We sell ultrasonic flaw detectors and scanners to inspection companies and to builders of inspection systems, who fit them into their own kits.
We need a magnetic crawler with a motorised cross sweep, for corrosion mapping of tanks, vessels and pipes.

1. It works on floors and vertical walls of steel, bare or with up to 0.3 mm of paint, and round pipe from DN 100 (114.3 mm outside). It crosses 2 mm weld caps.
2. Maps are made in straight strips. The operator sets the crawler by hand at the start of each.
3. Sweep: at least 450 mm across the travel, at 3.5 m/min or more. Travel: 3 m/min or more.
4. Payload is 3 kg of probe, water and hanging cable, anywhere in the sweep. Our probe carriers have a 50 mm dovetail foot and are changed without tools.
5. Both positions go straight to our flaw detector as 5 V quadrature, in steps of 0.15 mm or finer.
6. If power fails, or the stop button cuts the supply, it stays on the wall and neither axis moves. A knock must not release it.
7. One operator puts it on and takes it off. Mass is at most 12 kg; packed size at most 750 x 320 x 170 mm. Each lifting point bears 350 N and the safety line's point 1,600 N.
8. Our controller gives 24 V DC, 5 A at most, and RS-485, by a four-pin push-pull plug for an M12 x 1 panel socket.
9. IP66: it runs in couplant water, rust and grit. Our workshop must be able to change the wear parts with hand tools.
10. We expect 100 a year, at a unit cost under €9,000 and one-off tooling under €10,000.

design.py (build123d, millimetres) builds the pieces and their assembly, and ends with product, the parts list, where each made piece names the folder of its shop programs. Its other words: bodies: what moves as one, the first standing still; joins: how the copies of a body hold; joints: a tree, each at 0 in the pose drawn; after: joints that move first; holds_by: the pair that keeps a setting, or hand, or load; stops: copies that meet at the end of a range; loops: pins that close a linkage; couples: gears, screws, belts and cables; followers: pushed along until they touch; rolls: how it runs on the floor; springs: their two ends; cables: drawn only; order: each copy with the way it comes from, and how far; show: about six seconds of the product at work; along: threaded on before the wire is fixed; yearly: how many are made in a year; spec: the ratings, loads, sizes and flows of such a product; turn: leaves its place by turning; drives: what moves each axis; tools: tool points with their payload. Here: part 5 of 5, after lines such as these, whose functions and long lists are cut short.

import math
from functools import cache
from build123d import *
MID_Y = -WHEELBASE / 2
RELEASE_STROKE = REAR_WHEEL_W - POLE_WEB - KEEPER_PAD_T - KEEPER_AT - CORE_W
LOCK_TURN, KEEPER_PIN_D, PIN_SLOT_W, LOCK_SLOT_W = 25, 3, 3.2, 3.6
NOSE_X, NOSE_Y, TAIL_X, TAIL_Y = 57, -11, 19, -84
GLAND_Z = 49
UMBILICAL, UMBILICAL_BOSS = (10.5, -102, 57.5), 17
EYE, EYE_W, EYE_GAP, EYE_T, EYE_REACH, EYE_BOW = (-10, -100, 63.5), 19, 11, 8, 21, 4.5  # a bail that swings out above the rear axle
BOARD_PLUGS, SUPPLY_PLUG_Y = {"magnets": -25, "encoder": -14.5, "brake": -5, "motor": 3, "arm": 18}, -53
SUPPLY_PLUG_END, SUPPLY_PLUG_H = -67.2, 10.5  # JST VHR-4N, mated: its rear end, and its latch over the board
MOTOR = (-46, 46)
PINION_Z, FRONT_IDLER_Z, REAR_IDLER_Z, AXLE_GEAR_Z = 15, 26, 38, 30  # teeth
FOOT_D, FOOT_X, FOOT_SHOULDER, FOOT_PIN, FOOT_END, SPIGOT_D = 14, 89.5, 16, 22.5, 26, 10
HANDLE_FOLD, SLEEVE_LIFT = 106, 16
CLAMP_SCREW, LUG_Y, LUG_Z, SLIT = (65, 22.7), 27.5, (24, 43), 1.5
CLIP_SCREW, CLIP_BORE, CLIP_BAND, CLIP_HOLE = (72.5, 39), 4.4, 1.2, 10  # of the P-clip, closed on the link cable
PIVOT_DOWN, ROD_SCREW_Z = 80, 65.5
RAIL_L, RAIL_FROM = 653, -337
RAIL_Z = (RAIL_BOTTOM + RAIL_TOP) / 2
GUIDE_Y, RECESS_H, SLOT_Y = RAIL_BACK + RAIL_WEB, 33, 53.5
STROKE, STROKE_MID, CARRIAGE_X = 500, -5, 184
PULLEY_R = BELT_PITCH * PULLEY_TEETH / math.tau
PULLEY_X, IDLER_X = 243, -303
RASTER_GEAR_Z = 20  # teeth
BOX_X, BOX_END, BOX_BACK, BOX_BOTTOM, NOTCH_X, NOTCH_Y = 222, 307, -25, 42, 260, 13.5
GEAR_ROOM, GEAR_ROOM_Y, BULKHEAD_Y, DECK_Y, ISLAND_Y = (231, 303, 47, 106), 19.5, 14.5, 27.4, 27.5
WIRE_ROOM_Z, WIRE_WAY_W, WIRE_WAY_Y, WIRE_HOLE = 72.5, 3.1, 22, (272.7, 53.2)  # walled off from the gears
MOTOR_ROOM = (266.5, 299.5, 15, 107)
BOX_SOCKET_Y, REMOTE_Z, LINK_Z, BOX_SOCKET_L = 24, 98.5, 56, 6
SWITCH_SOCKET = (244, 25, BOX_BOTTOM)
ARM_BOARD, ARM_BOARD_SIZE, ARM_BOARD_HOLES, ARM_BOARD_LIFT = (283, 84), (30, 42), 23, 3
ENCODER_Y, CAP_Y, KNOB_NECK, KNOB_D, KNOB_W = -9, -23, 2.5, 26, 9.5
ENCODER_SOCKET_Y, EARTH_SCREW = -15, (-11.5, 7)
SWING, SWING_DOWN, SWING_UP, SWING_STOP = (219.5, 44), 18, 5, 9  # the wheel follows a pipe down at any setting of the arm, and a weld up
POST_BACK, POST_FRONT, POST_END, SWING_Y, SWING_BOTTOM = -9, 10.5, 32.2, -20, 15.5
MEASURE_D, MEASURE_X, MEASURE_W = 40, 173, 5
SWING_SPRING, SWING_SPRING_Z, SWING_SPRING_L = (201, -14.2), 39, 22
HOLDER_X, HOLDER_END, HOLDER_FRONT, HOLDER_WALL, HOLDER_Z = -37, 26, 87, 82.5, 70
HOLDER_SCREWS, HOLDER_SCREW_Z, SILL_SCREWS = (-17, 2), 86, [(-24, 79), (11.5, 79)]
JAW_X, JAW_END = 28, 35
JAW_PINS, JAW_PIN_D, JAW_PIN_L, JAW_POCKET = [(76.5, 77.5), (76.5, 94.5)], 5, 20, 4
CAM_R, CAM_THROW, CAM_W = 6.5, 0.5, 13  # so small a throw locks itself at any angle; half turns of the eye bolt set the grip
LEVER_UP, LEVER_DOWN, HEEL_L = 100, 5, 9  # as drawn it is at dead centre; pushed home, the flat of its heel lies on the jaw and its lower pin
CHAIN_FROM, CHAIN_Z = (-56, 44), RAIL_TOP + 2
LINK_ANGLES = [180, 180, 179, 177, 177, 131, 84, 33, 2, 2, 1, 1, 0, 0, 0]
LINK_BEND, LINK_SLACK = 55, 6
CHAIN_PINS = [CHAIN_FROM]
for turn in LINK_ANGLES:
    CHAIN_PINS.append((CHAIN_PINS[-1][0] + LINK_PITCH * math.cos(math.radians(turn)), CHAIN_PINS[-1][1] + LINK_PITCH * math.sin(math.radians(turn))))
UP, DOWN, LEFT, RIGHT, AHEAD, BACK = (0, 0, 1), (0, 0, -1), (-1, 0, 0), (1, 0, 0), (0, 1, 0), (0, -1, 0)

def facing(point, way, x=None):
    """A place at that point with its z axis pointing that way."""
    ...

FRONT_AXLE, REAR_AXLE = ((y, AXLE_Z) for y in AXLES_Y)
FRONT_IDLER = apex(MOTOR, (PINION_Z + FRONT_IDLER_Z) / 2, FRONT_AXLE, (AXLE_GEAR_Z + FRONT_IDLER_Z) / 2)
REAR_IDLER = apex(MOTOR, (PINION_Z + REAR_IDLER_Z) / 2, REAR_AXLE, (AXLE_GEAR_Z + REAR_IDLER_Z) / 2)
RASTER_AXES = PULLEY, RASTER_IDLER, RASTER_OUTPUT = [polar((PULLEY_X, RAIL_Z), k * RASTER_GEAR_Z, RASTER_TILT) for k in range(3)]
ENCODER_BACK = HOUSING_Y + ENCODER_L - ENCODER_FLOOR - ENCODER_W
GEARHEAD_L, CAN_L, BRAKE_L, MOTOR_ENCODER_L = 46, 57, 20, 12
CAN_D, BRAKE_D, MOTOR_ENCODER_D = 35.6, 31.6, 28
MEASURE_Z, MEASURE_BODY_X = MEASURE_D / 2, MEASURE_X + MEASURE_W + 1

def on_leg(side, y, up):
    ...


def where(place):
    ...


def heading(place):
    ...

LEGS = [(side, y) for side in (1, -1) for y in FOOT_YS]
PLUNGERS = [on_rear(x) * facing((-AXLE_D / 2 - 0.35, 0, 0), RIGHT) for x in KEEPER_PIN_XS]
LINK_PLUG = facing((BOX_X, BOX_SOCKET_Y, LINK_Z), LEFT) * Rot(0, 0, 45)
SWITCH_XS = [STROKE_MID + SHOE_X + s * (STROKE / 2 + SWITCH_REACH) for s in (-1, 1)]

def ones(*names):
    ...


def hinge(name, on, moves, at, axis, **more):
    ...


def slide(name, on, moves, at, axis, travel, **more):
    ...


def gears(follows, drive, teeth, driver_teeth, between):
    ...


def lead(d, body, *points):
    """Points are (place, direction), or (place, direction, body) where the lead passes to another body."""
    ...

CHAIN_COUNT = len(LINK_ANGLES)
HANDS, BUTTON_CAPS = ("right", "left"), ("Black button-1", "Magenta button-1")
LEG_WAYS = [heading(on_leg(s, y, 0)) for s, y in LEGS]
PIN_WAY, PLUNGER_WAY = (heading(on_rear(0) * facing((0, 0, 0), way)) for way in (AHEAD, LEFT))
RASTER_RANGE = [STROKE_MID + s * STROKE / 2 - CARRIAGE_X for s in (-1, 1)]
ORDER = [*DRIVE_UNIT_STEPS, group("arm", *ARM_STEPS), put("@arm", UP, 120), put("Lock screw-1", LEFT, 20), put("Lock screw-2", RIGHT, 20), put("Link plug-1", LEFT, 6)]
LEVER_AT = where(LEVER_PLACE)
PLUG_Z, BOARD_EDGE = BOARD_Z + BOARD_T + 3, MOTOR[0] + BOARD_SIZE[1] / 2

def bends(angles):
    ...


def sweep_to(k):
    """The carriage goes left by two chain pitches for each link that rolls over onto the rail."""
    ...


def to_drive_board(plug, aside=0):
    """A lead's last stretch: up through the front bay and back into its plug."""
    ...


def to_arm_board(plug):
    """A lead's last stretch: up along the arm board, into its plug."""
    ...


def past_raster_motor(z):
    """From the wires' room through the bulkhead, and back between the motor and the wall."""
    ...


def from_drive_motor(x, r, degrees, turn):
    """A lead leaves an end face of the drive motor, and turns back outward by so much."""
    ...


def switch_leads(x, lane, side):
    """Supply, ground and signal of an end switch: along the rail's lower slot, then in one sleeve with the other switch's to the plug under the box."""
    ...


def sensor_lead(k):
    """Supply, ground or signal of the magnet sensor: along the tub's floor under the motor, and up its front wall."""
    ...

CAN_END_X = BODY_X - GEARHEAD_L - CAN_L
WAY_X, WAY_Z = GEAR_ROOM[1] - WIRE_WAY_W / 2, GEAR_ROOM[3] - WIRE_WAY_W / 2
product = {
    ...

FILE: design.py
    "joints": [
        *(hinge(name, "frame", name, (0, *centre), RIGHT) for name, centre in
          (("drive motor", MOTOR), ("front idler", FRONT_IDLER), ("rear idler", REAR_IDLER), ("front axle", FRONT_AXLE), ("rear axle", REAR_AXLE))),
        hinge("tether eye", "frame", "tether eye", EYE, RIGHT, slack=True),
        {"name": "release", "type": "turn-slide", "on": "rear axle", "moves": "release", "at": [0, *REAR_AXLE], "axis": list(RIGHT), "range": {"slide": [0, RELEASE_STROKE], "turn": [0, LOCK_TURN]},
         "after": {"release.slide": RELEASE_STROKE}, "holds_by": ["Plunger ball-1", "Rear axle-1"]},
        *(slide(f"{hand} detent", "release", f"{hand} detent", where(place), PLUNGER_WAY, [0, 0.8]) for hand, place in zip(HANDS, PLUNGERS)),
        *(hinge(f"{hand} handle", "frame", f"{hand} handle", where(on_leg(s, MID_Y, FOOT_PIN)), (0, -s, 0), range=[0, HANDLE_FOLD], holds_by="hand",
                after={f"sleeve {k}": SLEEVE_LIFT for k in pair}) for hand, s, pair in zip(HANDS, (1, -1), ((1, 2), (3, 4)))),
        *(slide(f"sleeve {k}", f"{HANDS[s < 0]} handle", f"sleeve {k}", where(on_leg(s, y, FOOT_SHOULDER)), LEG_WAYS[k - 1], [0, SLEEVE_LIFT], holds_by=[f"Sleeve ring-{k}", f"Handle-{1 + (s < 0)}"])
          for k, (s, y) in enumerate(LEGS, 1)),
        hinge("arm pivot", "frame", "arm", (0, *FRONT_AXLE), RIGHT, range=[-PIVOT_DOWN, 0], lifted=True, holds_by=["Right cheek-1", "Right plate-1"]),
        hinge("raster motor", "arm", "raster motor", (RASTER_OUTPUT[0], 0, RASTER_OUTPUT[1]), AHEAD, holds_by=ones("Raster motor", "Raster output")),
        *(hinge(name, "arm", name, (x, 0, z), AHEAD) for name, (x, z) in (("raster idler", RASTER_IDLER), ("pulley", PULLEY), ("belt idler", (IDLER_X, RAIL_Z)))),
        slide("raster", "arm", "carriage", (CARRIAGE_X, GUIDE_Y, RAIL_Z), RIGHT, RASTER_RANGE),
        hinge("swing arm", "arm", "swing arm", (SWING[0], SWING_Y, SWING[1]), AHEAD, range=[-SWING_DOWN, SWING_UP], lifted=True),
        hinge("measuring wheel", "swing arm", "measuring wheel", (MEASURE_X, 0, MEASURE_Z), RIGHT),
        hinge("lever", "carriage", "lever", LEVER_AT, AHEAD, range=[-LEVER_UP, LEVER_DOWN], holds_by=["Lever cam-1", "Holder jaw-1"]),
        slide("jaw", "carriage", "jaw", LEVER_AT, RIGHT, [-0.2, 2 * CAM_THROW]),
        *(hinge(f"link {k}", f"link {k - 1}" if k > 1 else "arm", f"link {k}", (*pin, CHAIN_Z), UP, range=[-bend - LINK_BEND, LINK_SLACK - bend], limp=True)
          for k, (pin, bend) in enumerate(zip(CHAIN_PINS, bends(LINK_ANGLES)), 1)),
    ],
    "stops": [{"joint": "lever", "at": LEVER_DOWN, "between": ["Lever cam-1", "Jaw pin-1"]}, {"joint": "release.slide", "at": RELEASE_STROKE, "between": ["Plain keeper-1", "Keeper pad-2"]},
              {"joint": "release.slide", "at": 0, "between": ["Keeper-1", "Keeper pad-1"]}, {"joint": "release.turn", "at": LOCK_TURN, "between": ["Keeper pin-1", "Rear axle-1"]}],
    "loops": [{"between": [f"link {CHAIN_COUNT}", "carriage"], "at": [*CHAIN_PINS[-1], CHAIN_Z], "axis": list(UP)}],
    "couples": [
        gears("front idler", "drive motor", FRONT_IDLER_Z, PINION_Z, ["Front idler-1", "Pinion-1"]), gears("front axle", "front idler", AXLE_GEAR_Z, FRONT_IDLER_Z, ["Axle gear-1", "Front idler-1"]),
        gears("rear idler", "drive motor", REAR_IDLER_Z, PINION_Z, ["Rear idler-1", "Pinion-1"]), gears("rear axle", "rear idler", AXLE_GEAR_Z, REAR_IDLER_Z, ["Axle gear-2", "Rear idler-1"]),
        gears("raster idler", "raster motor", RASTER_GEAR_Z, RASTER_GEAR_Z, ["Raster idler-1", "Motor gear-1"]), gears("pulley", "raster idler", RASTER_GEAR_Z, RASTER_GEAR_Z, ["Raster gear-1", "Raster idler-1"]),
        {"follows": "belt idler", "drive": "pulley", "between": ["Belt idler-1", "Pulley-1"], "belt": "Belt-1"},
        {"follows": "raster", "drive": "pulley", "ratio": -math.radians(PULLEY_R), "between": ["Belt shoe-1", "Pulley-1"], "belt": "Belt-1"},
    ],
    "followers": [
        *({"joint": f"{hand} detent", "between": [f"Plunger ball-{k + 1}", "Rear axle-1"], "toward": -1} for k, hand in enumerate(HANDS)),
        {"joint": "jaw", "between": ["Holder jaw-1", "Lever cam-1"], "toward": 1},
    ],
    "springs": [
        {"copy": "Swing spring-1", "from": ["swing arm", [*SWING_SPRING, SWING_SPRING_Z]], "to": ["arm", [*SWING_SPRING, SWING_SPRING_Z + SWING_SPRING_L]]},
        *({"copy": f"Jaw spring-{k}", "from": ["carriage", [CARRIAGE_X + HOLDER_END - JAW_POCKET, *pin]], "to": ["jaw", [CARRIAGE_X + JAW_X, *pin]]} for k, pin in enumerate(JAW_PINS, 1)),
    ],
    "rolls": {"along": list(AHEAD), "wheels": [["front axle", "Tread-1"], ["rear axle", "Wide tyre-1"], ["measuring wheel", "Measuring wheel-1"]], "driven_by": "front axle"},
    # Each drive is rated at its gearhead's shaft. Travel, 2:1 to 68 mm wheels: 3.7 m/min and 230 N, 545 N peak. A climb takes 185 N: 132 N for robot and payload, 33 N for rolling and seals,
    # 20 N for hanging leads. On bare steel, lifting both rear wheels (660 N) onto a weld takes 225 N more at 2 mm and 270 N at 3 mm: 410 and 455 N in all.
    # Raster, 72 mm a turn: 4.3 m/min and 65 N, 105 N peak; carriage and payload weigh 34 N with the arm upright, and the worm holds them without power.
    "drives": [
        {"joint": "drive motor", "by": ["Drive gearhead-1", "Drive output-1"], "rated": 4.2, "peak": 10, "speed": 210, "brake": True},
        {"joint": "raster motor", "by": ["Raster motor-1", "Raster output-1"], "rated": 0.8, "peak": 1.3, "speed": 360},
    ],
    "tools": [{"on": "Holder block-1", "at": [CARRIAGE_X, HOLDER_FRONT, HOLDER_SCREW_Z], "payload_kg": 3}],
    # 24 V, 2.1 A and 4.2 A peak: from the controller by the umbilical socket, through the drive board's 5 A fuse and reverse diode. The controller's stop button cuts this supply.
    # 5 V, 0.15 A: from the drive board's regulator, for its microcontroller, the RS-485 line, both motor encoders, the end switches and the magnet sensor.
    # Drive motor, 1.2 A and 2.9 A peak: bridge on the drive board, motor leads. Its encoder: counter inputs, encoder lead.
    # Magnet sensor: by its own three wires to the microcontroller's SENSE input. Unless it finds the rear magnets on, the brake stays set, neither motor runs, and the controller is told.
    # Brake, 0.25 A: two MOSFETs in series, brake lead. The microcontroller works one; the other's gate is fed from ahead of the diode, so the stop button sets the brake whatever the motor returns.
    # Going down a wall the motor returns 4.5 W at most, which the brake's coil (6 W) takes; a suppressor diode takes the rest at a stop.
    # Raster motor, 0.6 A and 1 A peak: bridge on the arm board, motor lead. Its encoder and the end switches: by the arm board and the nine-core link cable to the microcontroller.
    # The box's upper socket takes 24 V and 5 V from the link socket, for an accessory. The raster and travel encoders have sockets of their own, and take 5 V from the flaw detector that counts them.
    "cables": [
        *(lead(1.5, "frame", ((UMBILICAL[0] + 2 * k, UMBILICAL[1] + 10, UMBILICAL[2]), AHEAD), ((UMBILICAL[0] - 1 + 2 * k, TAIL_Y + 3, UMBILICAL[2]), AHEAD), ((4 + 3 * k, TAIL_Y + 9, UMBILICAL[2] + 7.5), UP),
               *(((3.96 * k, y, PLUG_Z), AHEAD) for y in (SUPPLY_PLUG_END, SUPPLY_PLUG_Y))) for k in (-1.5, -0.5, 0.5, 1.5)),
        lead(1.8, "frame", *from_drive_motor(CAN_END_X, CAN_D / 2 - 1, 35, 11), ((-8, BOARD_EDGE + 6, 60), RIGHT), *to_drive_board("motor")[1:]),
        lead(1.2, "frame", *from_drive_motor(CAN_END_X - BRAKE_L, BRAKE_D / 2 - 0.9, 50, 7.5), ((-35, BOARD_EDGE - 1.5, 58), RIGHT), ((-20, BOARD_EDGE + 5, 55), RIGHT), *to_drive_board("brake")[1:]),
        lead(1.5, "frame", *from_drive_motor(CAN_END_X - BRAKE_L - MOTOR_ENCODER_L, 10, 62, 11), ((-40, BOARD_EDGE - 6, 65.5), RIGHT), ((-28, BOARD_EDGE + 2, 65), RIGHT), ((-20, BOARD_EDGE + 7, 63), RIGHT),
             *to_drive_board("encoder")[1:]),
        *map(sensor_lead, (-1, 0, 1)),
        lead(2, "frame", ((0, NOSE_Y - 5, GLAND_Z), BACK), ((7, NOSE_Y - 12, GLAND_Z + 2), RIGHT), *to_drive_board("arm")[1:]),
        lead(4.4, "frame", ((0, NOSE_Y - 5, GLAND_Z), AHEAD), ((0, NOSE_Y + 14, GLAND_Z), AHEAD), ((1, 20, 42.5), (0.1, 1, -0.3)), ((24, 43, 42), (1, 0, 0.1)),
             *(((CLIP_SCREW[0] + x, LUG_Y + CLIP_BAND + CLIP_BORE / 2, CLIP_SCREW[1] + CLIP_HOLE), RIGHT, "arm") for x in (-7, 7)), ((125, 44, 47), RIGHT, "arm"),
             ((190, 44, 39), RIGHT, "arm"), (where(LINK_PLUG * Pos(13, 0, 11.5)), heading(LINK_PLUG * facing((0, 0, 0), LEFT)), "arm")),
        lead(2.4, "arm", *(((x, BOX_SOCKET_Y - 0.5, LINK_Z - 1), RIGHT) for x in (BOX_X + BOX_SOCKET_L, 260)), *past_raster_motor(LINK_Z - 1), *to_arm_board("link")),
        lead(1.5, "arm", ((*SWITCH_SOCKET[:2], BOX_BOTTOM + 5), UP), ((SWITCH_SOCKET[0] + 6, BOX_SOCKET_Y, 51.5), RIGHT), ((261, BOX_SOCKET_Y - 1, 51.5), RIGHT), *past_raster_motor(51.5),
             ((279, -14.5, 50), RIGHT), *to_arm_board("switches")),
        lead(1.5, "arm", ((BOX_X + BOX_SOCKET_L, BOX_SOCKET_Y, REMOTE_Z), RIGHT), *(((x, BOX_SOCKET_Y + 0.5, WAY_Z), RIGHT) for x in (PULLEY_X - 2, GEAR_ROOM[1] - 11)),
             *(((WAY_X, BOX_SOCKET_Y + 0.5, z), DOWN) for z in (GEAR_ROOM[3] - 11, WIRE_ROOM_Z - 3)), ((292, BOX_SOCKET_Y, 60), LEFT), ((245, BOX_SOCKET_Y, 60), LEFT), ((BOX_X + BOX_SOCKET_L, BOX_SOCKET_Y, LINK_Z + 2), LEFT)),
        lead(2, "arm", ((RASTER_OUTPUT[0], -9, MOTOR_ROOM[2] + 3.5), BACK), ((RASTER_OUTPUT[0], -16, 27), UP), ((ARM_BOARD[0] + 1.7, -12.2, ARM_BOARD[1] - 20), UP), *to_arm_board("motor")),
        *switch_leads(SWITCH_XS[0], 2.4, 1), *switch_leads(SWITCH_XS[1], 0, -1),
        lead(1.2, "arm", ((PULLEY_X - 3, ENCODER_BACK, RAIL_Z + 4), BACK), ((PULLEY_X - 3, ENCODER_Y, RAIL_Z + 3), BACK), ((PULLEY_X - 9, ENCODER_SOCKET_Y, RAIL_Z), LEFT)),
    ],
    "order": ORDER,
    "show": [{"move": {"release.slide": RELEASE_STROKE}, "seconds": 0.3}, {"move": {"release.turn": LOCK_TURN}, "seconds": 0.2},
             *map(sweep_to, (1, 2, 3, 4, 5)), {"move": {"drive motor": -150}, "seconds": 0.8}, *map(sweep_to, (4, 3, 2, 1, 0)), {"move": {"drive motor": -300}, "seconds": 0.8}],
    "spec": {"grams": 10500, "size": [RAIL_L, 286, 150], "volts": 24, "ip": 66,
             "loads": [{"on": "Handle-1", "newtons": 350, "way": list(UP)}, {"on": "Tether eye-1", "newtons": 1600, "way": list(BACK)}, {"on": "Holder block-1", "newtons": 30, "way": list(DOWN)},
                       {"on": "Measuring wheel-1", "newtons": 100, "way": list(UP)}]},
}
